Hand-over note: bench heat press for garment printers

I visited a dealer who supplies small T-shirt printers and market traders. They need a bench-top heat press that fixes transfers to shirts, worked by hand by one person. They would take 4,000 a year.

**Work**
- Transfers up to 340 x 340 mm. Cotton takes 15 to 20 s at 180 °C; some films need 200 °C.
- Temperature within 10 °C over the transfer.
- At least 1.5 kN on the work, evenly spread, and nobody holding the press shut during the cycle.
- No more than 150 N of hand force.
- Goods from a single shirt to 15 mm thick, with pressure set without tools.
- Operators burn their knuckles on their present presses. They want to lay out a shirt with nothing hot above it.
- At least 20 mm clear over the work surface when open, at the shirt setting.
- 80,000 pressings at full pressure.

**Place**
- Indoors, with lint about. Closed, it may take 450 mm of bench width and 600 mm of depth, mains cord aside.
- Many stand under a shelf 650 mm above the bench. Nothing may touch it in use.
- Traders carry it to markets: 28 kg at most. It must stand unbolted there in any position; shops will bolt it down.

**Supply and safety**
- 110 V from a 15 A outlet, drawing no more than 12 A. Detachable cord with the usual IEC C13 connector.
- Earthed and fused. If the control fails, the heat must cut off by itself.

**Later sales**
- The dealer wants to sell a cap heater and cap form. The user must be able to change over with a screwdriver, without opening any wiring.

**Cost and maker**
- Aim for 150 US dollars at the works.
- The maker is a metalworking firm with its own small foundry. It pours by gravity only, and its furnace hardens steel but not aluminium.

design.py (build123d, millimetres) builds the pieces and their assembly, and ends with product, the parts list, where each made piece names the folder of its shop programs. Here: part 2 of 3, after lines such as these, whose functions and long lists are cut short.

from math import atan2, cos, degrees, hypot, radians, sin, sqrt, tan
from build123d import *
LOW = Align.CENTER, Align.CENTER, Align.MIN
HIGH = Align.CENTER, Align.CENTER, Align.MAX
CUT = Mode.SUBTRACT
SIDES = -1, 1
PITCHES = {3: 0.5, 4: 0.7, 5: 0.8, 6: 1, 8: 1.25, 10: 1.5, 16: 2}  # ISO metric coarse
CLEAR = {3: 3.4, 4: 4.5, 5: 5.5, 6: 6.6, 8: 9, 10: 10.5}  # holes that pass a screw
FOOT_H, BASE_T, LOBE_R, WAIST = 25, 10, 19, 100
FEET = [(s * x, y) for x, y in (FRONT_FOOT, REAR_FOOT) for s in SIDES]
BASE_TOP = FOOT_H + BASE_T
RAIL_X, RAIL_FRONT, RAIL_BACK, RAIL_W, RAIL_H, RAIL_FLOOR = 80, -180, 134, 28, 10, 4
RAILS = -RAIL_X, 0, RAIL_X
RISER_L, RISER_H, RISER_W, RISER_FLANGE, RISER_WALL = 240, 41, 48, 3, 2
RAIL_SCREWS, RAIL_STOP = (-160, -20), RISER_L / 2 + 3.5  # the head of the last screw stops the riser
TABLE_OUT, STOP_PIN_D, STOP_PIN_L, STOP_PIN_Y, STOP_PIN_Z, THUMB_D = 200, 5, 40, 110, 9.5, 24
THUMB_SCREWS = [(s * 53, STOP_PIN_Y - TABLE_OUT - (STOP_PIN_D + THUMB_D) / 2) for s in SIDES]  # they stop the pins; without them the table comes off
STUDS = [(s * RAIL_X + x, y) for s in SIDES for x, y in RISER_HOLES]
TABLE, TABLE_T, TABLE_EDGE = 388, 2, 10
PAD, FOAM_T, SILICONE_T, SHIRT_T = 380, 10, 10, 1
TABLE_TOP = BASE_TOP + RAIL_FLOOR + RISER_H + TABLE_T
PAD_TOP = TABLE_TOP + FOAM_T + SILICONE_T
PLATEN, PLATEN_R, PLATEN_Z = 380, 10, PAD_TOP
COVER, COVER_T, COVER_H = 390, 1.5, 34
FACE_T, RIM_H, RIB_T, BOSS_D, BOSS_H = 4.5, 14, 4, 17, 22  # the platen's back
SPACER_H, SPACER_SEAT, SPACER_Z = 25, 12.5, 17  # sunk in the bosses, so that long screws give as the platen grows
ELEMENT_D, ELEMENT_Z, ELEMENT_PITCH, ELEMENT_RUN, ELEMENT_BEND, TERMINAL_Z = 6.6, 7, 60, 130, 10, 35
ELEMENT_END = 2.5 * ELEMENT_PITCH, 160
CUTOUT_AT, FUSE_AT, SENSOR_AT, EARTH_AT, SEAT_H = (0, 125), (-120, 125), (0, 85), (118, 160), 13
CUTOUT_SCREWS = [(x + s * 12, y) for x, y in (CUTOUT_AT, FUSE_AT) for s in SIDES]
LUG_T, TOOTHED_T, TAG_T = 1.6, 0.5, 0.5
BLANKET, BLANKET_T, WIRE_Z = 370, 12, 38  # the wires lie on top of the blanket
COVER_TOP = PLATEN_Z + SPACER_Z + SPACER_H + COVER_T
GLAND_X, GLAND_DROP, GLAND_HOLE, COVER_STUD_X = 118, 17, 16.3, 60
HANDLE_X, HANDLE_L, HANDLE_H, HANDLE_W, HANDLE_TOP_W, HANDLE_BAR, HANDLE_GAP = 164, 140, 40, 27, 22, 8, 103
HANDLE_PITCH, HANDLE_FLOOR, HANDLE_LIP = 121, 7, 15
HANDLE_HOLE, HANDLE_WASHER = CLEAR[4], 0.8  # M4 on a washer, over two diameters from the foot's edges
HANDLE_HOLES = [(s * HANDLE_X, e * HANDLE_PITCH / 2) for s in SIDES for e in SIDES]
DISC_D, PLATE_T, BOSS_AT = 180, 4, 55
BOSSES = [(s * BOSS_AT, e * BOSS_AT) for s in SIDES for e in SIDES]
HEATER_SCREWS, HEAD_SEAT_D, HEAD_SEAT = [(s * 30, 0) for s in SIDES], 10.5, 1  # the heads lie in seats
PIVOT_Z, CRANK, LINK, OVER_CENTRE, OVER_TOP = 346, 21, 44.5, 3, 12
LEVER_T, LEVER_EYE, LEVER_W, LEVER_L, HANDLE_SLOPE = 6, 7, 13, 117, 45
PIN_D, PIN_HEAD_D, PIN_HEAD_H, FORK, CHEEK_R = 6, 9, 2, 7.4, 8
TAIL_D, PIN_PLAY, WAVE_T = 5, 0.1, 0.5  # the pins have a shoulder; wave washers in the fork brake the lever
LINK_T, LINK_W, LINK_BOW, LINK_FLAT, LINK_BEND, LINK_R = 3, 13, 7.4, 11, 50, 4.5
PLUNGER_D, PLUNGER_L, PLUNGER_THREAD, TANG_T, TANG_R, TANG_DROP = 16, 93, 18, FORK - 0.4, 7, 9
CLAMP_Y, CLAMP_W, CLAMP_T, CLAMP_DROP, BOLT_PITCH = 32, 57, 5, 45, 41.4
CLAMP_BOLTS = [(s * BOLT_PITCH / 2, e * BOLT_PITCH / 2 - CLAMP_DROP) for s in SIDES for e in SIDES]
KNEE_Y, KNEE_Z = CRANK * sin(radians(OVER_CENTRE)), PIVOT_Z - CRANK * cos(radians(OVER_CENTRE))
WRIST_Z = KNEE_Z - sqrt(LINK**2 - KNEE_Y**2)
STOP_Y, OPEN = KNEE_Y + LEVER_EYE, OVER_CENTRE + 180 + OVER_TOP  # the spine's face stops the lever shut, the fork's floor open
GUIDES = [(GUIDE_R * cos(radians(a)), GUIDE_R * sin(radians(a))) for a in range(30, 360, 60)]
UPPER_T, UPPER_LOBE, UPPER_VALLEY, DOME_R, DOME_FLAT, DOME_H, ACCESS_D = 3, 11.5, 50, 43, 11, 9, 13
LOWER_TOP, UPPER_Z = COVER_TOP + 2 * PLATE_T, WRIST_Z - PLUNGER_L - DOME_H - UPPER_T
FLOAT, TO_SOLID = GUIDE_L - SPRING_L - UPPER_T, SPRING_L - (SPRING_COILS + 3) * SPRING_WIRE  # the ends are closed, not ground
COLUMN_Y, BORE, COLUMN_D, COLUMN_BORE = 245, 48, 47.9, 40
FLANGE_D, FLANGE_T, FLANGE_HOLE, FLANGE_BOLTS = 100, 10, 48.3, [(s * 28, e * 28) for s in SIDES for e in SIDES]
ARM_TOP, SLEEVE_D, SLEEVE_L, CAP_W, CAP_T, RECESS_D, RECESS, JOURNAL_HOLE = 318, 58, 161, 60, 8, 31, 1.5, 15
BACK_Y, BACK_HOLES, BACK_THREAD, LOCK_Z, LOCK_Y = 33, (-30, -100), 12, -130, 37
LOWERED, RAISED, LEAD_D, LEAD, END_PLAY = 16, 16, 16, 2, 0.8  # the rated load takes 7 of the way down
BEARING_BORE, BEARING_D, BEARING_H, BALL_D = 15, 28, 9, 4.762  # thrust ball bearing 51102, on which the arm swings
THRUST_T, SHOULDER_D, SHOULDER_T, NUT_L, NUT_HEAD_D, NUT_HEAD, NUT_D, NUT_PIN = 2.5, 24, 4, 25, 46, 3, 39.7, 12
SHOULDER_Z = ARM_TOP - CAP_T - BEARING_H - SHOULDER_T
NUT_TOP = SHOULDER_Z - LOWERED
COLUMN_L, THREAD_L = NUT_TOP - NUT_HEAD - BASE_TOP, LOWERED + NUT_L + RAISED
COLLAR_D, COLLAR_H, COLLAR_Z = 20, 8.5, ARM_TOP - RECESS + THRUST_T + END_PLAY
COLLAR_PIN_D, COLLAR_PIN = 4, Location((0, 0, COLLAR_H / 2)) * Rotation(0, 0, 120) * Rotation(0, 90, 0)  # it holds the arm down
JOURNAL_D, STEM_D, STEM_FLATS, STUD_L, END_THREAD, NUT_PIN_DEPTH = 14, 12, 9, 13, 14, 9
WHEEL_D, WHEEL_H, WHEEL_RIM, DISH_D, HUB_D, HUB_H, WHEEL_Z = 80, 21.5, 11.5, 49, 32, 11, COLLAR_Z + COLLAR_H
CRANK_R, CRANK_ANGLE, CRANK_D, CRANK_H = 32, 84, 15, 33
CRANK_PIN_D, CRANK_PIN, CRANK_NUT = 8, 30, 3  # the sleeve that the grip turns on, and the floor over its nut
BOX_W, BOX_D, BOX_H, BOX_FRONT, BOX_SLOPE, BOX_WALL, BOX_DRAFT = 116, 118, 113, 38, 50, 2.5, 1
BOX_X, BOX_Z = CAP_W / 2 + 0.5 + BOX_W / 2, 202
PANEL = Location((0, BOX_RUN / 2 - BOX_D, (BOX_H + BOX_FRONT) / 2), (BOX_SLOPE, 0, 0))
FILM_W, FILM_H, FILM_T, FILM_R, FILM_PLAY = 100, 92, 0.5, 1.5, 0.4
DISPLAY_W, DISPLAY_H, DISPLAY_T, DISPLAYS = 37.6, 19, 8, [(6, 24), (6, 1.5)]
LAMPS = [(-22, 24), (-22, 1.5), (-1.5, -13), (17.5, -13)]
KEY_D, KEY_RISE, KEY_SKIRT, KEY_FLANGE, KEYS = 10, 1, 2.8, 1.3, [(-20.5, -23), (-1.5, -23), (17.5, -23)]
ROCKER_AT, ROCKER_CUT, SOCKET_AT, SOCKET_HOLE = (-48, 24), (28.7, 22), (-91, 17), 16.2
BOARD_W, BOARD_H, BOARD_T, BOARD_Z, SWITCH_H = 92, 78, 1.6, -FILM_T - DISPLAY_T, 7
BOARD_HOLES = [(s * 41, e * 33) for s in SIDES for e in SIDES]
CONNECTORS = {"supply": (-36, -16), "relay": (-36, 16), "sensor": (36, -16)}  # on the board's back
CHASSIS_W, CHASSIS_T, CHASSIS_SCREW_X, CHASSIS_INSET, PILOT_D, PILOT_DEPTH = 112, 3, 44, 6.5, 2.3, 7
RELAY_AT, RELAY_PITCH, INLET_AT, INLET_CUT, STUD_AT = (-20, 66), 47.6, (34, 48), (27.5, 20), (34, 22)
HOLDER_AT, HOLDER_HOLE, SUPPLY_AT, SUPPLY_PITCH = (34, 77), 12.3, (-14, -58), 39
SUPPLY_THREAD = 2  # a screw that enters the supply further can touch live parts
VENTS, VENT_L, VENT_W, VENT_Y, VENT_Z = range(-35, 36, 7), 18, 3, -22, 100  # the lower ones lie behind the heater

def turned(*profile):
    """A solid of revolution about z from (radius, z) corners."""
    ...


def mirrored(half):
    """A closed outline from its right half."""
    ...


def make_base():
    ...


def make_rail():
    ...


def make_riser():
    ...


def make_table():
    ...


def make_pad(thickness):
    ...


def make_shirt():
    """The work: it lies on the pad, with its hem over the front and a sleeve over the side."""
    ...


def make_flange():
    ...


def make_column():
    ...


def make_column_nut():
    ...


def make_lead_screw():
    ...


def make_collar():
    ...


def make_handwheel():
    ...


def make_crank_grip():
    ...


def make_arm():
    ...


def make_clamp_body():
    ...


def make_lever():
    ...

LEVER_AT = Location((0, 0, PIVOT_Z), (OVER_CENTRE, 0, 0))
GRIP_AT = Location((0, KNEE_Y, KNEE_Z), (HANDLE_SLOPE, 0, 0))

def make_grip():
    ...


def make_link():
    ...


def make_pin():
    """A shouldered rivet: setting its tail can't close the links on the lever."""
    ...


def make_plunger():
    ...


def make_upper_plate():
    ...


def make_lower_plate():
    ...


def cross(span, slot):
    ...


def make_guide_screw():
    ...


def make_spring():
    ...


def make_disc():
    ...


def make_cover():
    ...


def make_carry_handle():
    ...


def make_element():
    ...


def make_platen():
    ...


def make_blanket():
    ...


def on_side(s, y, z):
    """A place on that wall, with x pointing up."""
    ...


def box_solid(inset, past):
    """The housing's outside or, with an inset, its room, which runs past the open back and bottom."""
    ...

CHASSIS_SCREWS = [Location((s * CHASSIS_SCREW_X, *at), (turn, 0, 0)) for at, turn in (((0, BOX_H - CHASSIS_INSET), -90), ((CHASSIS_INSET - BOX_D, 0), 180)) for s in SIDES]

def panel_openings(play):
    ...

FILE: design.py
def make_housing():
    panel = Plane(PANEL)
    with BuildPart() as gussets:  # for the chassis' screws
        for screw in CHASSIS_SCREWS:
            x, y, z = panel.to_local_coords(screw.position)
            with BuildSketch(panel):
                with Locations((x, y * (1 + 2 / abs(y)))):
                    Rectangle(6, 20)
            extrude(amount=z - 15, taper=0.5)
        add(box_solid(1, 0), mode=Mode.INTERSECT)
    with BuildPart() as housing:
        add(box_solid(0, 0))
        chamfer([e for e in housing.edges() if hypot(e.center().Y, e.center().Z) < 1], CHASSIS_T)  # clears the chassis' bend
        add(box_solid(BOX_WALL, 5), mode=CUT)
        add(gussets.part)
        with BuildSketch(panel.offset(BOARD_Z)):  # bosses for the board
            with Locations(*BOARD_HOLES):
                Circle(3)
        extrude(amount=-BOARD_Z - 2, taper=-1)
        with Locations(*[PANEL * Location((x, y, BOARD_Z), (180, 0, 0)) for x, y in BOARD_HOLES], *CHASSIS_SCREWS):
            Cylinder(PILOT_D / 2, PILOT_DEPTH, align=HIGH, mode=CUT)
        with BuildSketch(panel):
            RectangleRounded(FILM_W + 0.6, FILM_H + 0.6, 1.8)
        extrude(amount=-FILM_T, mode=CUT)
        with BuildSketch(panel):
            add(panel_openings(0.6))
        extrude(amount=-BOX_WALL - 0.1, mode=CUT)
        with Locations((BOX_W / 2, *ROCKER_AT)):
            Box(12, ROCKER_CUT[1], ROCKER_CUT[0], mode=CUT)
        with Locations(Location((-BOX_W / 2, *SOCKET_AT), (0, 90, 0))):
            Cylinder(SOCKET_HOLE / 2, 12, mode=CUT)
    return housing.part


def make_film():
    with BuildPart() as film:
        with BuildSketch():
            RectangleRounded(FILM_W, FILM_H, FILM_R)
            add(panel_openings(FILM_PLAY), mode=CUT)
        extrude(amount=FILM_T)
    return film.part


def make_key():
    """It sits loose on the switch's button, whose top is z = 0."""
    r, top = KEY_D / 2, KEY_RISE - BOARD_Z - SWITCH_H
    with BuildPart() as key:
        flange = [(r + 1, -KEY_SKIRT), (r + 1, KEY_FLANGE - KEY_SKIRT), (r, KEY_FLANGE - KEY_SKIRT)]  # caught behind the panel
        add(turned((0, 0), (2, 0), (2.05, -KEY_SKIRT), *flange, (r - 0.1, top), (0, top)))
        fillet(key.edges().sort_by(Axis.Z)[-1], 0.9)
    return key.part


def chassis_holes():
    """The openings of the back (x, z) and of the bottom (x, y), as two sketches."""
    with BuildSketch() as back:
        with Locations(*[(s * CHASSIS_SCREW_X, BOX_H - CHASSIS_INSET) for s in SIDES]):
            Circle(CLEAR[3] / 2)
        with Locations(STUD_AT, *[(RELAY_AT[0] + s * RELAY_PITCH / 2, RELAY_AT[1]) for s in SIDES]):
            Circle(CLEAR[4] / 2)
        with Locations(*[(-BOX_X, ARM_TOP + z - BOX_Z) for z in BACK_HOLES]):
            Circle(CLEAR[6] / 2)
        with Locations(INLET_AT):
            RectangleRounded(*INLET_CUT, 1)  # IEC 60320 C14 inlet
        with Locations(HOLDER_AT):
            Circle(HOLDER_HOLE / 2)
        with Locations(*[(x, VENT_Z) for x in VENTS]):
            SlotOverall(VENT_L, VENT_W, rotation=90)
    with BuildSketch() as bottom:
        with Locations(*[(s * CHASSIS_SCREW_X, CHASSIS_INSET - BOX_D) for s in SIDES], *[(SUPPLY_AT[0] + s * SUPPLY_PITCH / 2, SUPPLY_AT[1]) for s in SIDES]):
            Circle(CLEAR[3] / 2)
        with Locations(*[(x, VENT_Y) for x in VENTS]):
            SlotOverall(VENT_L, VENT_W, rotation=90)
    return back.sketch, bottom.sketch


def chassis_back():
    """The back plate (x, z) above the bend, with the ear that is screwed to the sleeve."""
    w, ear, top = CHASSIS_W / 2, -BOX_X - 10, BOX_H - 1
    high, low = [ARM_TOP + z - BOX_Z + margin for z, margin in zip(BACK_HOLES, (8, -8))]
    with BuildSketch() as back:
        Polygon((w, CHASSIS_T), (w, top), (-w, top), (-w, high), (ear, high), (ear, low), (-w, low), (-w, CHASSIS_T), align=None)
        fillet(back.vertices().filter_by_position(Axis.Y, CHASSIS_T + 1, BOX_H), 3)
        add(chassis_holes()[0], mode=CUT)
    return back.sketch


def make_chassis():
    t = CHASSIS_T
    with BuildPart() as chassis:
        with BuildSketch(Plane.YZ):
            with BuildLine():
                Polyline((-t, 0), (1 - BOX_D, 0), (1 - BOX_D, -t), (-t, -t))
                RadiusArc((-t, -t), (t, t), -2 * t)
                Line((t, t), (0, t))
                RadiusArc((0, t), (-t, 0), t)
            make_face()
        extrude(amount=CHASSIS_W / 2, both=True)
        with BuildSketch():
            add(chassis_holes()[1])
        extrude(amount=-t, mode=CUT)
        with BuildSketch(Plane.XZ):
            add(chassis_back())
        extrude(amount=-t)
    return chassis.part


def make_board():
    with BuildPart() as board:
        with BuildSketch():
            Rectangle(BOARD_W, BOARD_H)
            with Locations(*BOARD_HOLES):
                Circle(1.6, mode=CUT)
        extrude(amount=BOARD_T)
    return board.part


# ---- Bought parts

def make_ring(bore, outside, height):
    with BuildPart() as ring:
        Cylinder(outside / 2, height, align=LOW)
        Hole(bore / 2)
    return ring.part


def hexagon(flats, height):
    with BuildPart() as part:
        with BuildSketch():
            RegularPolygon(flats / 2, 6, major_radius=False)
        extrude(amount=height)
        add(turned((0, 0), (flats, 0), (flats / 2 + height * 0.3, height * 0.7), (flats / 2, height), (0, height)), mode=Mode.INTERSECT)
    return part.part


def make_nut(d, flats, height, collar=None):
    """collar: diameter and height of a flange, or of the crown round a nylon insert."""
    with BuildPart() as nut:
        add(hexagon(flats, height))
        if collar:
            Cylinder(collar[0] / 2, collar[1], align=LOW)
        Hole(d / 2)
    return nut.part


def make_screw(kind, d, length, head_d, head_h, rim=0):
    """kind: hex, cap, pan, or flush (countersunk, its top on z = 0, with a rim above the cone)."""
    with BuildPart() as screw:
        Cylinder(d / 2, length, align=HIGH)
        chamfer(screw.edges().sort_by(Axis.Z)[0], 0.1 * d)
        if kind == "hex":
            add(hexagon(head_d, head_h))
            return screw.part
        if kind == "flush":
            add(turned((0, 0), (head_d / 2, 0), (head_d / 2, -rim - 0.01), (d / 2, -rim - (head_d - d) / 2), (0, -rim - (head_d - d) / 2)))
        else:
            Cylinder(head_d / 2, head_h, align=LOW)
            fillet(screw.edges().sort_by(Axis.Z)[-1], head_h * (0.5 if kind == "pan" else 0.1))
        with BuildSketch(Plane.XY.offset(head_h)):
            if kind == "cap":
                RegularPolygon(0.38 * d, 6, major_radius=False)
            else:
                Polygon(*cross(d, 0.2 * d), align=None)
        extrude(amount=-0.35 * d, mode=CUT)
    return screw.part


def make_stud():
    return turned((0, 0), (2, 0), (2, 9.5), (1.5, 10), (0, 10))


def make_thumb_screw():
    r = THUMB_D / 2
    return turned((0, -12), (2.4, -12), (3, -11.4), (3, 0), (6, 0), (6, 10), (r, 10), (r, 15), (0, 15))


def bearing_washer(bore, outside):
    with BuildPart() as washer:
        add(make_ring(bore, outside, (BEARING_H - 0.55 * BALL_D) / 2))
        fillet(washer.edges().filter_by(GeomType.CIRCLE).group_by(Axis.Z)[0], 0.3)
        with Locations((0, 0, BEARING_H / 2 + 0.02 * BALL_D - 0.02)):
            Torus((BEARING_BORE + BEARING_D) / 4, 0.52 * BALL_D, mode=CUT)  # the groove that the balls run in
    return washer.part


def make_housing_washer():
    return bearing_washer(BEARING_BORE + 1, BEARING_D)


def make_shaft_washer():
    return Location((0, 0, BEARING_H), (180, 0, 0)) * bearing_washer(BEARING_BORE, BEARING_D - 0.2)


def make_bearing_balls():
    track = (BEARING_BORE + BEARING_D) / 4
    with BuildPart() as balls:
        Cylinder(track + 0.58 * BALL_D, 0.35 * BALL_D)  # the cage
        Hole(track - 0.58 * BALL_D)
        with PolarLocations(track, 12):
            Sphere(BALL_D / 2)
    return Pos(0, 0, BEARING_H / 2) * balls.part


def make_foot():
    with BuildPart() as foot:
        add(turned((3.2, 0), (19, 0), (16, -FOOT_H), (6.5, -FOOT_H), (6.5, -7), (3.2, -7)))
        fillet(foot.edges().group_by(Axis.Z)[0].sort_by(SortBy.LENGTH)[-1], 2.3)
    return foot.part


def make_lock_knob():
    with BuildPart() as knob:
        with BuildSketch(Plane.XY.offset(13)) as star:
            Circle(20)
            with PolarLocations(22.4, 7):
                Circle(6, mode=CUT)
            fillet(star.vertices(), 2.4)
        extrude(amount=13)
        fillet(knob.edges().group_by(Axis.Z)[-1], 1.2)
        add(turned((0, -16), (3, -16), (3, -14.5), (4, -13.5), (4, 0), (7, 0), (7, 13), (0, 13)))
    return knob.part


def make_cutout():
    with BuildPart() as cutout:
        with BuildSketch():
            SlotOverall(32, 8)
            with GridLocations(24, 0, 2, 1):
                Circle(1.7, mode=CUT)
        extrude(amount=0.9)
        add(turned((0, 0), (8.1, 0), (8.1, 4.5), (7.5, 4.5), (7.5, 13), (0, 13)))
        with Locations((0, -8.5, 13), (0, 8.5, 13)):  # the tabs lie flat
            Box(6.3, 12, 0.8, align=LOW)
    return cutout.part


def make_ring_terminal():
    with BuildPart() as lug:
        add(make_ring(4.3, 8, LUG_T))
        with Locations((5.5, 0, 0)):
            Box(5, 4, LUG_T, align=LOW)
        with Locations(Location((10.5, 0, 2.1), (0, 90, 0))):
            Cylinder(2.1, 7)
    return lug.part


def make_earth_tag():
    with BuildPart() as tag:
        add(make_ring(SOCKET_HOLE, 21, TAG_T))
        with Locations((13, 0, 0)):
            Box(8, 5, TAG_T, align=LOW)
    return tag.part


def make_gland():
    with BuildPart() as gland:
        add(turned((0, -6), (8, -6), (8, 0), (7.5, 0), (7.5, 6), (8.6, 6), (8.6, 16), (5.7, 21), (0, 21)))
        with Locations((0, 0, 0), (0, 0, 7)):
            add(hexagon(18, 5))
        Hole(3.6)
    return gland.part


def make_socket():
    """Five-pole power socket, M12 K-coded to IEC 61076-2-111; its flange seats on the outside of the wall, z = 0."""
    with BuildPart() as socket:
        add(turned((0, -14), (5, -14), (5, -9), (8, -9), (8, 0), (9.5, 0), (9.5, 3), (6, 3), (6, -5), (0, -5)))
    return socket.part


def make_plug():
    """Its cable plug; z = 0 is the outside of the wall."""
    with BuildPart() as plug:
        with BuildSketch(Plane.XY.offset(3.5)):
            Circle(9.5)
            with PolarLocations(9.5, 30):
                Rectangle(0.7, 0.8, mode=CUT)
        extrude(amount=10)
        add(turned((0, -4), (6, -4), (6, 12), (7.5, 12), (7.5, 24), (8, 24), (8, 29), (5.5, 31), (5.5, 38), (3.5, 38), (3.5, 30), (0, 30)))
        with Locations((-6.5, 0, 34.5), (6.5, 0, 34.5)):  # the cable clamp and its screws
            Box(4.5, 5, 6)
            Cylinder(1.8, 8, rotation=(90, 0, 0))
    return plug.part


def make_switch_housing():
    length, width = ROCKER_CUT[0] - 0.5, ROCKER_CUT[1] - 0.3
    with BuildPart() as housing:
        Box(31, 25, 2.2, align=LOW)
        chamfer(housing.edges().group_by(Axis.Z)[-1], 0.5)
        Box(length, width, 17, align=HIGH)
        with BuildSketch(Plane.XZ):  # snap wedges
            Polygon(*mirrored([(length / 2, -BOX_WALL - 0.1), (length / 2 + 0.7, -BOX_WALL - 0.1), (length / 2, -11)]), align=None)
        extrude(amount=5, both=True)
        with Locations((0, 0, -5.6)):
            Box(26.2, 20.3, 10, align=LOW, mode=CUT)
        with Locations(Location((0, 0, 1.1), (90, 0, 0))):
            Cylinder(0.65, 21.2, mode=CUT)
        with Locations(*[(x, s * 5.5, -17) for x in (0, 10) for s in SIDES]):
            Box(0.8, 6.3, 9, align=HIGH)
    return housing.part


def make_switch_rocker():
    with BuildPart() as rocker:
        with BuildSketch(Plane.XZ):
            Circle(12.9)
            Polygon((-13, 2), (0, 3), (13, 7.5), (13, -0.5), (-13, -4), align=None, mode=Mode.INTERSECT)
        extrude(amount=10, both=True)
        Cylinder(0.6, 21.1, rotation=(90, 0, 0))
    return rocker.part

def make_inlet():
    w, h = INLET_CUT[0] - 0.4, INLET_CUT[1] - 0.4
    with BuildPart() as inlet:
        Box(31, 24, 3, align=LOW)
        Box(w, h, 16, align=HIGH)
        fillet(inlet.edges().filter_by(Axis.Z), 2)
        with BuildSketch(Plane.XZ):  # snaps
            Polygon(*mirrored([(w / 2, -CHASSIS_T - 0.1), (w / 2 + 0.9, -CHASSIS_T - 0.1), (w / 2, -9)]), align=None)
        extrude(amount=4, both=True)
        with BuildSketch(Plane.XY.offset(3)):
            Polygon(*mirrored([(12.3, -8.3), (12.3, 3.3), (7.3, 8.3)]), align=None)
        extrude(amount=-16.5, mode=CUT)
        with Locations((-7, -2, -14), (7, -2, -14), (0, 2, -14)):
            Box(2, 4, 15.5, align=LOW)
            Box(0.8, 6.3, 10, align=HIGH)
    return inlet.part

def make_fuse_holder():
    """For a 6.3 x 32 fuse; its flange seats on z = 0, with the cap outside."""
    with BuildPart() as holder:
        add(turned((0, -32), (5, -32), (5, -10), (6, -10), (6, 0), (8, 0), (8, 3), (7, 3), (7, 13), (0, 13)))
        with Locations((0, 0, -32), (0, -5.2, -14)):
            Box(4.8, 0.8, 8, align=HIGH)
    return holder.part


def make_relay():
    with BuildPart() as relay:
        Box(60, 45, 23, align=LOW)
        with Locations(*[(s * 30, 0, 3) for s in SIDES]):
            Box(23, 10, 20, align=LOW, mode=CUT)
        with GridLocations(RELAY_PITCH, 0, 2, 1):
            Hole(CLEAR[4] / 2)
        with Locations(*[(s * 24.3, e * 12.7, 14) for s in SIDES for e in SIDES]):
            Box(12, 11, 9, align=LOW, mode=CUT)
            Cylinder(3.5, 3.5, align=LOW)
    return relay.part


def make_supply():
    with BuildPart() as supply:
        Box(62.5, 51, 28, align=LOW)
        with Locations((31.25, 0, 15)):
            Box(28, 51, 13, align=LOW, mode=CUT)
        with Locations(*[(24, k * 7.62, 15) for k in range(-2, 3)]):
            Cylinder(2.7, 2.5, align=LOW)
        with GridLocations(SUPPLY_PITCH, 0, 2, 1):
            Cylinder(1.5, 4, align=LOW, mode=CUT)
    return supply.part


def make_display():
    with BuildPart() as display:
        Box(DISPLAY_W, DISPLAY_H, DISPLAY_T, align=LOW)
        with BuildSketch(Plane.XY.offset(DISPLAY_T)):
            for x in (-12.7, 0, 12.7):  # seven segments a digit
                with Locations(*[(x + 0.9 * k, 6.4 * k) for k in (-1, 0, 1)]):
                    Rectangle(5, 1.3)
                with Locations(*[(x + s * 3.4 + 0.45 * e, 3.2 * e) for s in SIDES for e in SIDES]):
                    Rectangle(1.3, 5, rotation=-8)
        extrude(amount=-0.4, mode=CUT)
    return display.part


def make_lamp():
    """A 3 mm LED on its spacer."""
    with BuildPart() as lamp:
        add(turned((0, 0), (1.9, 0), (1.9, 4), (1.5, 4), (1.5, -BOARD_Z), (0, -BOARD_Z)))
        fillet(lamp.edges().sort_by(Axis.Z)[-1], 1.4)
    return lamp.part


def make_tact_body():
    with BuildPart() as body:
        Box(6, 6, 3.5, align=LOW)
        with Locations((0, 0, 3.5)):
            Hole(1.8, 2)
    return body.part


def make_tact_button():
    return turned((0, 1.75), (1.75, 1.75), (1.75, SWITCH_H), (0, SWITCH_H))


if __name__ == "__main__":
    DOWN, FRONT, REAR, RIGHT, LEFT = (180, 0, 0), (90, 0, 0), (-90, 0, 0), (0, 90, 0), (0, -90, 0)
    column, box = Location((0, COLUMN_Y, 0)), Location((BOX_X, COLUMN_Y + BACK_Y, BOX_Z))
    wheel, panel, platen = column * Rotation(0, 0, CRANK_ANGLE), box * PANEL, Location((0, 0, PLATEN_Z))
    rocker, socket = box * on_side(1, *ROCKER_AT), box * on_side(-1, *SOCKET_AT)
    relay, inlet = box * Location((RELAY_AT[0], 0, RELAY_AT[1]), (90, 0, 180)), box * Location((INLET_AT[0], CHASSIS_T, INLET_AT[1]), (-90, 0, 180))
    supply, tag = box * Location((*SUPPLY_AT, 0)), socket * Location((0, 0, -BOX_WALL - TAG_T))
    holder, collar = box * Location((HOLDER_AT[0], CHASSIS_T, HOLDER_AT[1]), REAR), wheel * Location((0, 0, COLLAR_Z))
    stud = box * Location((STUD_AT[0], 0, STUD_AT[1]), (90, 0, 180))  # the coat is masked under each earth terminal
    cover_stud = Location((COVER_STUD_X, COVER / 2 - COVER_T, COVER_TOP - GLAND_DROP), FRONT)
    platen_stud = platen * Location((*EARTH_AT, SEAT_H), (0, 0, 90))
    gland, bearing = Location((GLAND_X, COVER / 2, COVER_TOP - GLAND_DROP), REAR), column * Location((0, 0, ARM_TOP - CAP_T), DOWN)
    links = Location((0, KNEE_Y / 2, (KNEE_Z + WRIST_Z) / 2), (-degrees(atan2(KNEE_Y, KNEE_Z - WRIST_Z)), 0, 0))
    pins = [(0, 0, PIVOT_Z), (0, KNEE_Y, KNEE_Z), (0, 0, WRIST_Z)]

    def at(points, z, turn=(0, 0, 0), frame=Location()):
        return [frame * Location((x, y, z), turn) for x, y in points]

    def copies(places, part):
        return [place * part for place in places]

    nut4, washer8, toothed = make_nut(4, 7, 3.2), make_ring(8.4, 16, 1.6), make_ring(4.3, 8, TOOTHED_T)
    pan4, lug = make_screw("pan", 4, 10, 8, 3.1), make_ring_terminal()
    assembly = Compound(children=[
        Location((0, 0, FOOT_H)) * make_base(),  # Base-1
        *copies(at(FEET, FOOT_H), make_foot()),  # Foot
        *copies(at(FEET, FOOT_H - 7, DOWN), make_screw("cap", 6, 16, 10, 6)),  # Foot screw
        *copies(at([(x, 0) for x in RAILS], BASE_TOP), make_rail()),  # Rail
        *copies(at([(x, y) for x in RAILS for y in RAIL_SCREWS], BASE_TOP + RAIL_FLOOR - 0.1), make_screw("flush", 4, 12, 9, 0)),  # Rail screw
        *copies(at([(x, RAIL_STOP) for x in RAILS], BASE_TOP + RAIL_FLOOR), make_screw("cap", 4, 12, 7, 4)),  # Stop screw
        *copies(at([(s * RAIL_X, 0) for s in SIDES], BASE_TOP + RAIL_FLOOR), make_riser()),  # Riser
        *copies([Location((s * (RAIL_X + 6), STOP_PIN_Y, BASE_TOP + RAIL_FLOOR + STOP_PIN_Z), (0, -s * 90, 0)) for s in SIDES], make_ring(3, STOP_PIN_D, STOP_PIN_L)),  # Stop pin
        *copies(at(THUMB_SCREWS, BASE_TOP), make_thumb_screw()),  # Thumb screw
        Location((0, 0, TABLE_TOP)) * make_table(),  # Table-1
        *copies(at(STUDS, TABLE_TOP, DOWN), make_stud()),  # Table stud
        *copies(at(STUDS, TABLE_TOP - TABLE_T - RISER_FLANGE, DOWN), nut4),  # Table nut
        Location((0, 0, TABLE_TOP)) * make_pad(FOAM_T),  # Foam pad-1
        Location((0, 0, TABLE_TOP + FOAM_T)) * make_pad(SILICONE_T),  # Silicone pad-1
        Location((0, 0, PAD_TOP - 0.7 * SHIRT_T)) * make_shirt(),  # Shirt-1
        column * Location((0, 0, BASE_TOP)) * make_flange(),  # Column flange-1
        *copies(at(FLANGE_BOLTS, BASE_TOP + FLANGE_T, frame=column), make_screw("cap", 8, 20, 13, 8)),  # Flange screw
        column * Location((0, 0, BASE_TOP)) * make_column(),  # Column-1
        column * Location((0, 0, NUT_TOP)) * make_column_nut(),  # Column nut-1
        *copies([column * Location((s * (NUT_D / 2 - NUT_PIN_DEPTH + 0.5), 0, NUT_TOP - NUT_PIN), (0, s * 90, 0)) for s in SIDES], make_ring(3, 5, 12)),  # Spring pin
        wheel * Location((0, 0, SHOULDER_Z)) * make_lead_screw(),  # Lead screw-1
        wheel * Location((0, 0, SHOULDER_Z - THREAD_L), DOWN) * make_ring(8.4, 24, 2),  # End washer-1
        wheel * Location((0, 0, SHOULDER_Z - THREAD_L - 2), DOWN) * make_ring(8.1, 14.8, 2),  # End lock washer-1
        wheel * Location((0, 0, SHOULDER_Z - THREAD_L - 4), DOWN) * make_screw("cap", 8, 16, 13, 8),  # End screw-1
        bearing * make_shaft_washer(),  # Shaft washer-1
        bearing * make_bearing_balls(),  # Bearing balls-1
        bearing * make_housing_washer(),  # Housing washer-1
        column * Location((0, 0, ARM_TOP - RECESS)) * make_ring(15, 28, THRUST_T),  # Thrust washer-1
        column * Location((0, 0, ARM_TOP)) * make_arm(),  # Arm-1
        column * Location((0, COLUMN_D / 2 + 16, ARM_TOP + LOCK_Z), REAR) * make_lock_knob(),  # Lock knob-1
        collar * make_collar(),  # Collar-1
        collar * COLLAR_PIN * Location((0, 0, -COLLAR_D / 2)) * make_ring(2.4, COLLAR_PIN_D, COLLAR_D),  # Collar pin-1
        wheel * Location((0, 0, WHEEL_Z)) * make_handwheel(),  # Handwheel-1
        wheel * Location((0, 0, WHEEL_Z + HUB_H + 0.1)) * washer8,  # Wheel washer-1
        wheel * Location((0, 0, WHEEL_Z + HUB_H + 1.7)) * make_nut(8, 13, 6.8, (12.2, 9.2)),  # Wheel nut-1
        wheel * Location((CRANK_R, 0, WHEEL_Z + WHEEL_H + 0.1)) * make_crank_grip(),  # Crank grip-1
        wheel * Location((CRANK_R, 0, WHEEL_Z + WHEEL_H)) * make_ring(5.3, CRANK_PIN_D, CRANK_PIN),  # Crank sleeve-1
        wheel * Location((CRANK_R, 0, WHEEL_Z + WHEEL_H + CRANK_PIN)) * make_screw("pan", 5, 40, 9.5, 3.7),  # Crank screw-1
        wheel * Location((CRANK_R, 0, WHEEL_Z + WHEEL_H - CRANK_NUT), (180, 0, 30)) * make_nut(5, 8, 4.7, (7.5, 6.2)),  # Crank nut-1
        Location((0, 0, PIVOT_Z)) * make_clamp_body(),  # Clamp body-1
        *copies([Location((x, CLAMP_Y - CLAMP_T, PIVOT_Z + z), FRONT) for x, z in CLAMP_BOLTS], washer8),  # Clamp washer
        *copies([Location((x, CLAMP_Y - CLAMP_T - 1.6, PIVOT_Z + z), FRONT) for x, z in CLAMP_BOLTS], make_screw("hex", 8, 20, 13, 5.3)),  # Clamp bolt
        LEVER_AT * make_lever(),  # Lever-1
        *copies([Location((s * LEVER_T / 2, 0, PIVOT_Z), (0, s * 90, 0)) for s in SIDES], make_ring(6.4, 12, WAVE_T)),  # Wave washer
        GRIP_AT * make_grip(),  # Grip-1
        *copies([links * Location((s * (FORK + LINK_T) / 2, 0, 0), (0, s * 90, 0)) for s in SIDES], make_link()),  # Link
        *copies([Location(p, side) for p, side in zip(pins, (RIGHT, RIGHT, LEFT))], make_pin()),  # Pin
        Location((0, 0, WRIST_Z - PLUNGER_L)) * make_plunger(),  # Plunger-1
        Location((0, 0, UPPER_Z)) * make_upper_plate(),  # Upper plate-1
        Location((0, 0, UPPER_Z + DOME_H), DOWN) * make_ring(10.2, 18.1, 2.2),  # Plunger lock washer-1
        Location((0, 0, UPPER_Z + DOME_H - 2.2), DOWN) * make_screw("hex", 10, 20, 16, 6.4),  # Plunger bolt-1
        *copies(at(GUIDES, LOWER_TOP), make_spring()),  # Spring
        *copies(at(GUIDES, LOWER_TOP), make_guide_screw()),  # Guide screw
        Location((0, 0, LOWER_TOP - PLATE_T)) * make_lower_plate(),  # Lower plate-1
        *copies(at(GUIDES, LOWER_TOP - PLATE_T + 0.1, DOWN), make_screw("flush", 4, 10, 9, 0)),  # Plate screw
        *copies(at(HEATER_SCREWS, LOWER_TOP - HEAD_SEAT), make_screw("pan", 5, 10, 9.5, 3.7)),  # Heater screw
        Location((0, 0, COVER_TOP)) * make_disc(),  # Disc-1
        *copies(at(BOSSES, COVER_TOP + PLATE_T), make_screw("flush", 6, 40, 11.3, 0, 0.65)),  # Disc screw
        Location((0, 0, COVER_TOP)) * make_cover(),  # Cover-1
        *copies(at([(s * HANDLE_X, 0) for s in SIDES], COVER_TOP), make_carry_handle()),  # Carry handle
        *copies(at(HANDLE_HOLES, COVER_TOP + HANDLE_FLOOR), make_ring(4.3, 9, HANDLE_WASHER)),  # Handle washer
        *copies(at(HANDLE_HOLES, COVER_TOP + HANDLE_FLOOR + HANDLE_WASHER), make_screw("cap", 4, 16, 7, 4)),  # Handle screw
        *copies(at(HANDLE_HOLES, COVER_TOP - COVER_T, DOWN), make_nut(4, 7, 4.6, (10, 0.8))),  # Handle nut
        gland * make_gland(),  # Cable gland-1
        gland * Location((0, 0, -COVER_T), DOWN) * make_nut(16, 19, 2.8),  # Gland nut-1
        *copies(at(BOSSES, PLATEN_Z + SPACER_Z), make_ring(6.4, 12, SPACER_H)),  # Spacer
        platen * Location((0, 0, BOSS_H)) * make_blanket(),  # Insulation-1
        platen * make_platen(),  # Platen-1
        platen * make_element(),  # Heating element-1
        platen * Location((*CUTOUT_AT, SEAT_H)) * make_cutout(),  # Thermal cut-out-1
        platen * Location((*FUSE_AT, SEAT_H)) * make_cutout(),  # Thermal fuse-1
        *copies(at(CUTOUT_SCREWS, SEAT_H + 0.9, frame=platen), make_screw("pan", 3, 6, 5.6, 2.4)),  # Cut-out screw
        platen * Location((*SENSOR_AT, SEAT_H)) * lug,  # Thermocouple-1
        *copies([platen_stud, cover_stud, stud], lug),  # Earth terminal
        *copies(at([SENSOR_AT, EARTH_AT], SEAT_H + LUG_T, frame=platen) + [s * Location((0, 0, LUG_T)) for s in (cover_stud, stud)], toothed),  # Toothed washer
        *copies(at([SENSOR_AT, EARTH_AT], SEAT_H + LUG_T + TOOTHED_T, frame=platen) + [cover_stud * Location((0, 0, -COVER_T), DOWN)], make_screw("pan", 4, 8, 8, 3.1)),  # Terminal screw
        *copies([s * Location((0, 0, LUG_T + TOOTHED_T)) for s in (cover_stud, stud)], nut4),  # Earth nut
        box * make_chassis(),  # Chassis-1
        *copies([column * Location((0, BACK_Y + CHASSIS_T, ARM_TOP + z), REAR) for z in BACK_HOLES], make_ring(6.4, 11, 0.7)),  # Box washer
        *copies([column * Location((0, BACK_Y + CHASSIS_T + 0.7, ARM_TOP + z), REAR) for z in BACK_HOLES], make_screw("cap", 6, 12, 10, 6)),  # Box screw
        relay * make_relay(),  # Solid state relay-1
        *copies(at([(s * RELAY_PITCH / 2, 0) for s in SIDES], 3, frame=relay), pan4),  # Relay screw
        *copies(at([(s * RELAY_PITCH / 2, 0) for s in SIDES], -CHASSIS_T, DOWN, relay), nut4),  # Relay nut
        supply * make_supply(),  # Power supply-1
        *copies(at([(s * SUPPLY_PITCH / 2, 0) for s in SIDES], -CHASSIS_T, DOWN, supply), make_screw("pan", 3, CHASSIS_T + SUPPLY_THREAD, 5.6, 2.4)),  # Supply screw
        inlet * make_inlet(),  # Mains inlet-1
        holder * make_fuse_holder(),  # Fuse holder-1
        holder * Location((0, 0, -CHASSIS_T), DOWN) * make_nut(12, 15, 3),  # Fuse nut-1
        stud * Location((0, 0, -CHASSIS_T), DOWN) * pan4,  # Earth screw-1
        box * make_housing(),  # Housing-1
        *copies([box * screw * Location((0, 0, CHASSIS_T)) for screw in CHASSIS_SCREWS], make_screw("pan", 2.9, 9.5, 5.5, 2.4)),  # Housing screw
        panel * Location((0, 0, -FILM_T)) * make_film(),  # Face film-1
        panel * Location((0, 0, BOARD_Z - BOARD_T)) * make_board(),  # Board-1
        *copies(at(BOARD_HOLES, BOARD_Z - BOARD_T, DOWN, panel), make_screw("pan", 2.9, 8, 5.5, 2.4)),  # Board screw
        *copies(at(DISPLAYS, BOARD_Z, frame=panel), make_display()),  # Display
        *copies(at(LAMPS, BOARD_Z, frame=panel), make_lamp()),  # Lamp
        *copies(at(KEYS, BOARD_Z, frame=panel), make_tact_body()),  # Key switch
        *copies(at(KEYS, BOARD_Z, frame=panel), make_tact_button()),  # Key button
        *copies(at(KEYS, BOARD_Z + SWITCH_H, frame=panel), make_key()),  # Key
        rocker * make_switch_housing(),  # Mains switch-1
        rocker * Location((0, 0, 1.1)) * make_switch_rocker(),  # Rocker-1

        tag * make_earth_tag(),  # Earth tag-1
        socket * make_socket(),  # Heater socket-1
        tag * Rotation(*DOWN) * make_nut(16, 19, 2.8),  # Socket nut-1
        socket * make_plug(),  # Heater plug-1
    ])

    def made(name, material, finish, **more):
        return {name: {"folder": name.lower().replace(" ", "_"), "material": material, "finish": finish, **more}}

    def unit(name, bought, material, finish, grams, **more):
        return {name: {"bought": bought, "material": material, "finish": finish, "grams": grams, **more}}

    def thread(male, d, z0, z1, x=0, y=0, pitch=None):
        return {"male": male, "d": d, "pitch": pitch or PITCHES[d], "from": [x, y, z0], "to": [x, y, z1]}

    def each(name, count=1, first=1):
        return [f"{name}-{k}" for k in range(first, first + count)]

    def one(*names):
        return [f"{name}-1" for name in names]

    def spot(place, x=0, y=0, z=0):
        return list((place * Location((x, y, z))).position)

    def way(place, x=0, y=0, z=1):
        return list(Vector(spot(place, x, y, z)) - place.position)

    def put(names, origin=None, travel=40):
        return {"put": names, "from": origin, "travel": travel} if origin else {"put": names}

    def end(body, place, point, direction=(0, 0, 1)):
        return [body, spot(place, *point), way(place, *direction)]

    def wire(colour, a, b, *via, d=2):
        """From one terminal to another; both are given with the way out of the terminal. Inside the heater, nickel wire in glass braid, for 350 C."""
        return {"d": d, "finish": colour + " rubber", "through": [a, *via, [b[0], b[1], [-v for v in b[2]]]]}

    def over(x, y, direction):
        return end("heater", platen, (x, y, WIRE_Z), direction)

    BLACK, ZINC, STEEL, STRONG, FREE_CUTTING = "#262626 paint", "zinc steel", "mild steel S235", "structural steel S355", "free-cutting steel 11SMnPb30"
    SWITCH, TACT = "lit rocker switch 31 x 25, cut-out 28.5 x 22, 2-pole, 16 A, 110 V", "tactile switch 6 x 6 x 7, 1.6 N"
    POLES, BEARING = "M12 K-coded, 4 poles and leading earth, 630 V, 16 A", "thrust ball bearing 51102, 15 x 28 x 9"
    GLAND, STAINLESS = "brass cable gland M16 x 1.5, cable 5 to 9 mm, silicone seal, 200 C", "stainless steel 304"
    X, Y, Z, NX, NY, NZ = [1, 0, 0], [0, 1, 0], [0, 0, 1], [-1, 0, 0], [0, -1, 0], [0, 0, -1]
    axis, behind = spot(column, z=ARM_TOP), way(panel, z=-1)
    inlet_l, inlet_n, inlet_e = [end("arm", inlet, (x, y, -24), NZ) for x, y in ((-7, -2), (7, -2), (0, 2))]  # IEC 60320: seen from outside, earth up, live is on the left
    fuse_in, fuse_out = end("arm", holder, (0, 0, -40), NZ), end("arm", holder, (0, -5.2, -22), (0, -1, -1))
    in_l, in_n, out_l, out_n = [end("arm", rocker, (x, s * 5.5, -26), NZ) for x in (10, 0) for s in SIDES]
    relay_out, relay_in, relay_minus, relay_plus = [end("arm", relay, (s * 24.3, e * 12.7, 17.5)) for s in SIDES for e in SIDES]  # its mains end faces the inlet
    supply_minus, supply_plus, supply_e, supply_l, supply_n = [end("arm", supply, (24, k * 7.62, 17.5)) for k in range(-2, 3)]
    socket_l, socket_n, socket_e, socket_a, socket_b = [end("arm", socket, (3.8 * cos(radians(a)), 3.8 * sin(radians(a)), -14), NZ) for a in range(0, 360, 72)]
    earth, cover_earth, shell = end("arm", stud, (14, 0, 2.1), X), end("heater", cover_stud, (14, 0, 2.1), X), end("arm", tag, (15, 0, 0), NZ)
    pads = {name: [end("arm", panel, (x, y + s * 1.25, BOARD_Z - BOARD_T), NZ) for s in SIDES] for name, (x, y) in CONNECTORS.items()}
    cores = [end("heater", gland, (2 * cos(radians(a)), 2 * sin(radians(a)), -6), NZ) for a in range(0, 360, 72)]
    tabs = [end("heater", platen, (x, y + s * 13, SEAT_H + 13.8)) for x, y in (CUTOUT_AT, FUSE_AT) for s in SIDES]
    terminals = [end("heater", platen, (s * ELEMENT_END[0], ELEMENT_END[1], TERMINAL_Z - 1), (-s, 0, 0)) for s in (1, -1)]
    sensor, platen_earth = end("heater", platen, (SENSOR_AT[0] + 14, SENSOR_AT[1], SEAT_H + 2.1), (1, 0, 2)), end("heater", platen_stud, (14, 0, 2.1), (1, 0, 1))
    opened = {"lever": OPEN, "lock": 180}

    product = {
        "name": "Swing-away heat press",
        "yearly": 4000,
        "pieces": {
            **made("Base", STRONG, BLACK),
            **made("Rail", "aluminium 6063-T6", "aluminium"),
            **made("Riser", "aluminium 6063-T6", "aluminium"),
            **made("Table", STRONG, BLACK),  # 130 MPa under the rated load, which the platen spreads and the column takes back
            **made("Foam pad", "foam", "#c9c9c4 plastic"),
            **made("Silicone pad", "silicone", "#b23a28 plastic"),
            **made("Column flange", STEEL, "blackened steel"),
            **made("Column", STEEL, "blackened steel"),
            **made("Column nut", FREE_CUTTING, "blackened steel", threads=[thread(False, LEAD_D, 0, -NUT_L)]),
            **made("Lead screw", FREE_CUTTING, ZINC, threads=[thread(True, LEAD_D, -THREAD_L, -4)]),
            **made("Collar", FREE_CUTTING, ZINC),
            **made("Arm", "aluminium A356", "#303030 paint"),  # T6, which yields at 185 MPa; the web has 68 at the rated load and about 130 in misuse
            **made("Handwheel", "bakelite", "black plastic"),
            **made("Crank grip", "bakelite", "black plastic"),
            **made("Clamp body", "cast steel", "black paint"),
            **made("Lever", STRONG, ZINC),
            **made("Grip", "bakelite", "black plastic"),
            **made("Link", "steel C45", ZINC),
            **made("Pin", "cold-heading steel C10C", ZINC, set=True),
            **made("Plunger", FREE_CUTTING, ZINC),
            **made("Upper plate", "steel C45", BLACK),
            **made("Spring", "spring steel", ZINC),
            **made("Guide screw", "cold-heading steel C10C", ZINC),
            **made("Lower plate", STEEL, BLACK),
            **made("Disc", STEEL, BLACK),
            **made("Cover", "steel DC01", BLACK),
            **made("Carry handle", "bakelite", "black plastic"),
            **made("Insulation", "felt", "white felt"),
            **made("Platen", "aluminium A356", "#a8a09c paint"),
            **made("Chassis", "aluminium 5052-H32", BLACK),
            **made("Housing", "ABS V0", "#1e1e1e plastic"),
            **made("Face film", "PET", "#2a2a2a plastic"),
            **made("Key", "ABS", "#222222 plastic"),
            **made("Board", "FR4", "green plastic"),
            **{name: {"bought": size} for name, size in {
                "Foot screw": "ISO4762 M6x16", "Rail screw": "ISO10642 M4x12", "Stop screw": "ISO4762 M4x12", "Table stud": "STUD M4x10",
                "Table nut": "ISO4032 M4", "Flange screw": "ISO4762 M8x20", "End screw": "ISO4762 M8x16", "Thrust washer": "ISO7089 M14",
                "Wheel washer": "ISO7089 M8", "Wheel nut": "ISO7040 M8", "Crank screw": "ISO7045 M5x40", "Crank nut": "ISO7040 M5", "Clamp washer": "ISO7089 M8",
                "Clamp bolt": "ISO4017 M8x20", "Heater screw": "ISO7045 M5x10", "Wave washer": "DIN137 M6",
                "Box screw": "ISO4762 M6x12", "Relay screw": "ISO7045 M4x10",
                "Relay nut": "ISO4032 M4", "Supply screw": "ISO7045 M3x5", "Earth screw": "ISO7045 M4x10", "Earth nut": "ISO4032 M4",
                "Housing screw": "TAPPING 2.9x9.5", "Board screw": "TAPPING 2.9x8"}.items()},
            "Plate screw": {"bought": "ISO10642 M4x10"},  # set with threadlocker
            "Plunger bolt": {"bought": "ISO4017 M10x20"},  # class 8.8, 25 N m on its lock washer, set with high-strength threadlocker for 230 C
            **{name: {"bought": size, "material": STAINLESS, "finish": "stainless steel"} for name, size in (("Cut-out screw", "ISO7045 M3x6"), ("Terminal screw", "ISO7045 M4x8"))},
            **{name: {"bought": size, "finish": "blackened steel"} for name, size in (("Handle screw", "ISO4762 M4x16"), ("Handle washer", "ISO7089 M4"))},  # tightened to 1 N m
            **unit("Handle nut", "serrated flange nut M4, class 8, zinc plated", "steel", ZINC, 1.5, threads=[thread(False, 4, 0, 4.6)]),
            **unit("Shirt", "cotton T-shirt", "fabric", "#dcdcdc fabric", 110, prop=True),
            **unit("Foot", "rubber foot 38 x 25, screw hole M6, 36 kg", "rubber", "black rubber", 28),
            **unit("Spring pin", "slotted spring pin ISO 8752 5 x 12, heavy duty", "spring steel", "blackened steel", 1.2),
            **unit("Stop pin", "slotted spring pin ISO 8752 5 x 40, heavy duty", "spring steel", "blackened steel", 4),
            **unit("Collar pin", "slotted spring pin ISO 8752 4 x 20, heavy duty", "spring steel", ZINC, 1.3),
            **unit("Thumb screw", "knurled thumb screw M6 x 12, with collar, head 24 x 15", "steel", ZINC, 29, threads=[thread(True, 6, 0, -12)]),
            **unit("Shaft washer", BEARING, "bearing steel 100Cr6", "ground steel", 9.1),
            **unit("Bearing balls", BEARING, "bearing steel 100Cr6 balls in a pressed steel cage", "bright steel", 6),
            **unit("Housing washer", BEARING, "bearing steel 100Cr6", "ground steel", 8.9),
            **unit("End washer", "large or penny washer ISO7093 M8, 24 x 2, zinc steel", "steel", ZINC, 6),
            **unit("Lock knob", "star knob 40, M8x16 stud with a brass pad, DIN 6336", "steel", "black plastic", 29, threads=[thread(True, 8, 0, -13.5)]),
            **unit("End lock washer", "spring lock washer M8, DIN 127 B, 8.1 x 14.8 x 2", "spring steel", ZINC, 1.6),
            **unit("Plunger lock washer", "spring lock washer M10, DIN 127 B, 10.2 x 18.1 x 2.2", "spring steel", ZINC, 2.5),
            **unit("Crank sleeve", "round spacer M5 x 30, plain, outside 8, steel", "steel", ZINC, 6.6),
            **unit("Disc screw", "countersunk cross-recess screw ISO 7046-2 M6 x 40, class 8.8", "steel", ZINC, 9, threads=[thread(True, 6, -3.5, -40)]),
            **unit("Spacer", "round spacer M6 x 25, plain, outside 12, stainless", STAINLESS, "stainless steel", 16),
            **unit("Cable gland", GLAND, "brass", "nickel", 26, threads=[thread(True, 16, 0, -6, pitch=1.5)]),
            **unit("Gland nut", "brass locknut M16 x 1.5", "brass", "nickel", 2, threads=[thread(False, 16, 0, 2.8, pitch=1.5)]),
            **unit("Heating element", "tubular heating element 110 V 1000 W, 6.6 mm, bent for casting in", STAINLESS, "stainless steel", 300),
            **unit("Thermal cut-out", "ceramic bimetal thermal cut-out, 250 C, opens when hot, resets itself, 16 A, flat tabs", "ceramic", "white ceramic", 8),
            **unit("Thermal fuse", "ceramic one-shot thermal fuse, half-inch disc, 280 C, 16 A, flat tabs", "ceramic", "white ceramic", 8),
            **unit("Thermocouple", "type K thermocouple temperature sensor, insulated, M4 ring lug, glass-braided type K lead", STAINLESS, "stainless steel", 1.4),
            **unit("Earth terminal", "high-temperature ring terminal 2.5 mm2, M4, nickel-plated steel, 480 C", "steel", "nickel", 1.2),
            **unit("Earth tag", "solder tag washer 16 mm, for panel sockets", "brass", "tin", 0.7),
            **unit("Toothed washer", "toothed lock washer DIN 6798 A, M4, stainless", "stainless spring steel 301", "stainless steel", 0.14),
            **unit("Box washer", "toothed lock washer DIN 6798 A, M6", "spring steel", ZINC, 0.35),  # they bite through the coat, and earth the arm
            **unit("Solid state relay", "solid state relay 25 A, 24 to 380 V AC, control 3 to 32 V DC", "aluminium", "white plastic", 103),  # on paste; the chassis sheds its 10 W
            **unit("Power supply", "enclosed power supply 5 V 15 W, 3 A, 62.5 x 51 x 28", "aluminium", "aluminium", 130,
                   threads=[thread(False, 3, 0, SUPPLY_THREAD, s * SUPPLY_PITCH / 2) for s in SIDES]),
            **unit("Mains inlet", "IEC appliance inlet C14, 15 A 125 V (UL 498), snap-in, 3 mm panel", "PA6", "black plastic", 11),
            **unit("Fuse holder", "panel fuse holder 20 A 250 V, M12 x 1, with 15 A fuse 6.3 x 32", "bakelite", "black plastic", 10, threads=[thread(True, 12, 0, -10, pitch=1)]),
            **unit("Fuse nut", "panel nut M12 x 1", "brass", "nickel", 2, threads=[thread(False, 12, 0, 3, pitch=1)]),
            **unit("Display", "LED display, 0.56 inch, 3 digits, 7 segments, red", "epoxy", "#6e6a6a plastic", 6),
            **unit("Lamp", "red LED 3 mm on a spacer", "epoxy", "#5a4444 plastic", 0.2),
            **unit("Key switch", TACT, "PA6", "black plastic", 0.25),
            **unit("Key button", TACT, "acetal (POM)", "grey plastic", 0.06),
            **unit("Mains switch", SWITCH, "PA6", "black plastic", 11),
            **unit("Rocker", SWITCH, "PC", "#d01828 plastic", 4),
            **unit("Heater socket", f"power panel socket, female, {POLES}", "zinc", "nickel", 12, threads=[thread(True, 16, 0, -9, pitch=1.5), thread(False, 12, 3, -5, pitch=1)]),
            **unit("Socket nut", "brass locknut M16 x 1.5", "brass", "nickel", 2, threads=[thread(False, 16, 0, 2.8, pitch=1.5)]),
            **unit("Heater plug", f"power cable plug, male, with screwed ring and cord clamp, {POLES}", "zinc", "nickel", 24, threads=[thread(True, 12, 3.5, -4, pitch=1)]),
        },
        "bodies": {
            "frame": one("Base"),
            "table": one("Table", "Foam pad", "Silicone pad", "Shirt") + each("Riser", 2) + each("Stop pin", 2) + each("Table stud", 8) + each("Table nut", 8),
            "arm": one("Arm", "Housing washer", "Thrust washer", "Clamp body", "Pin", "Chassis", "Solid state relay", "Power supply", "Mains inlet", "Fuse holder", "Fuse nut",
                       "Earth screw", "Earth tag", "Housing", "Face film", "Board", "Mains switch", "Heater socket", "Socket nut", "Heater plug") + ["Earth terminal-3", "Toothed washer-4", "Earth nut-2"]
            + [copy for name, count in (("Wave washer", 2), ("Clamp washer", 4), ("Clamp bolt", 4), ("Box washer", 2), ("Box screw", 2), ("Relay screw", 2), ("Relay nut", 2),
                                        ("Supply screw", 2), ("Housing screw", 4), ("Board screw", 4), ("Display", 2), ("Lamp", 4), ("Key switch", 3)) for copy in each(name, count)],
            "spindle": one("Lead screw", "End washer", "End lock washer", "End screw", "Shaft washer", "Collar", "Collar pin",
                           "Handwheel", "Wheel washer", "Wheel nut", "Crank sleeve", "Crank screw", "Crank nut"),
            "cage": one("Bearing balls"),
            "crank grip": one("Crank grip"),
            "lock knob": one("Lock knob"),
            "lever": one("Lever", "Grip"),
            "links": each("Link", 2) + each("Pin", 2, 2),
            "ram": one("Plunger", "Upper plate", "Plunger lock washer", "Plunger bolt"),
            "heater": one("Lower plate", "Disc", "Cover", "Cable gland", "Gland nut", "Insulation", "Platen", "Heating element", "Thermal cut-out", "Thermal fuse",
                          "Thermocouple", "Earth nut")
            + [copy for name, count in (("Spring", 6), ("Guide screw", 6), ("Plate screw", 6), ("Heater screw", 2), ("Disc screw", 4),
                                        ("Carry handle", 2), ("Handle washer", 4), ("Handle screw", 4), ("Handle nut", 4), ("Spacer", 4), ("Cut-out screw", 4),
                                        ("Earth terminal", 2), ("Toothed washer", 3), ("Terminal screw", 3)) for copy in each(name, count)],
            "rocker": one("Rocker"),
            **{f"key {k}": [f"Key button-{k}", f"Key-{k}"] for k in (1, 2, 3)},
        },
        "joins": [
            ["Column-1", "Column flange-1", "weld"],  # MIG fillet all round
            *[[pin, piece, "press"] for pin in each("Spring pin", 2) for piece in one("Column", "Column nut")],
            *[["Collar pin-1", piece, "press"] for piece in one("Collar", "Lead screw")], ["Shaft washer-1", "Lead screw-1", "press"],
            *[[pin, riser, "press"] for pin, riser in zip(each("Stop pin", 2), each("Riser", 2))],
            *[[stud, "Table-1", "press"] for stud in each("Table stud", 8)],
            ["Foam pad-1", "Table-1", "rests"], ["Silicone pad-1", "Foam pad-1", "rests"], ["Shirt-1", "Silicone pad-1", "rests"],
            ["Grip-1", "Lever-1", "overmould"], ["Insulation-1", "Platen-1", "rests"],
            ["Platen-1", "Heating element-1", "overmould"],  # the element is cast in
            ["Pin-1", "Clamp body-1", "stake"], *[[pin, link, "stake"] for pin in each("Pin", 2, 2) for link in each("Link", 2)],
            ["Mains inlet-1", "Chassis-1", "snap"], ["Mains switch-1", "Housing-1", "snap"], ["Face film-1", "Housing-1", "glue"],
            *[[part, "Board-1", "solder"] for part in each("Display", 2) + each("Lamp", 4) + each("Key switch", 3)],
        ],
        "joints": [
            {"name": "arm", "type": "turn-slide", "on": "frame", "moves": "arm", "at": axis, "axis": Z, "range": [-LOWERED, RAISED],
             "after": opened, "holds_by": one("Lock knob", "Column")},  # greased; the self-locking lead screw keeps the height
            {"name": "wheel", "type": "hinge", "on": "arm", "moves": "spindle", "at": axis, "axis": Z,
             "range": [-360 * LOWERED / LEAD, 360 * RAISED / LEAD], "after": opened},  # the thread's friction keeps it still while the arm swings
            {"name": "cage", "type": "hinge", "on": "arm", "moves": "cage", "at": spot(bearing), "axis": Z},
            {"name": "crank", "type": "hinge", "on": "spindle", "moves": "crank grip", "at": spot(wheel, CRANK_R, 0, WHEEL_Z + WHEEL_H), "axis": Z},
            {"name": "lock", "type": "screw", "on": "arm", "moves": "lock knob", "at": spot(column, 0, LOCK_Y, ARM_TOP + LOCK_Z), "axis": Y,
             "pitch": PITCHES[8], "range": [0, 11 * 360], "comes_out": True},
            {"name": "lever", "type": "hinge", "on": "arm", "moves": "lever", "at": pins[0], "axis": NX, "range": [0, OPEN], "holds_by": one("Wave washer", "Lever")},  # 7 N at the grip keep it open
            {"name": "knee", "type": "hinge", "on": "lever", "moves": "links", "at": pins[1], "axis": X},
            {"name": "plunger", "type": "slide", "on": "arm", "moves": "ram", "at": pins[2], "axis": Z, "range": [-0.1, 2 * CRANK]},
            {"name": "float", "type": "slide", "on": "ram", "moves": "heater", "at": [0, 0, UPPER_Z], "axis": Z, "range": [-FLOAT, TO_SOLID]},  # from the screw heads to solid springs
            {"name": "table", "type": "slide", "on": "frame", "moves": "table", "at": [0, 0, BASE_TOP + RAIL_FLOOR], "axis": NY, "range": [0, TABLE_OUT], "after": {"lever": OPEN}},
            {"name": "power", "type": "hinge", "on": "arm", "moves": "rocker", "at": spot(rocker, z=1.1), "axis": way(rocker, 0, 1, 0), "range": [0, 16]},
            *[{"name": f"key {k}", "type": "slide", "on": "arm", "moves": f"key {k}", "at": spot(panel, *key), "axis": behind, "range": [0, 0.25]} for k, key in enumerate(KEYS, 1)],
        ],
        "stops": [
            {"joint": "lever", "at": 0, "between": one("Lever", "Clamp body")},
            {"joint": "lever", "at": OPEN, "between": one("Lever", "Clamp body")},
            {"joint": "float", "at": -FLOAT, "between": one("Guide screw", "Upper plate")},
            {"joint": "wheel", "at": -360 * LOWERED / LEAD, "between": one("Lead screw", "Column nut")},
            {"joint": "wheel", "at": 360 * RAISED / LEAD, "between": one("End washer", "Column nut")},
            {"joint": "table", "at": 0, "between": one("Riser", "Stop screw")},
            {"joint": "table", "at": TABLE_OUT, "between": one("Stop pin", "Thumb screw")},
        ],
        "loops": [{"between": ["links", "ram"], "at": pins[2], "axis": X}],
        "couples": [{"follows": "arm.slide", "drive": "wheel", "ratio": LEAD / 360, "between": one("Column nut", "Lead screw")}],
        "followers": [{"joint": "float", "between": one("Platen", "Silicone pad"), "toward": -1}],
        "springs": [{"copy": f"Spring-{k}", "from": ["heater", [x, y, LOWER_TOP]], "to": ["ram", [x, y, UPPER_Z]]} for k, (x, y) in enumerate(GUIDES, 1)],
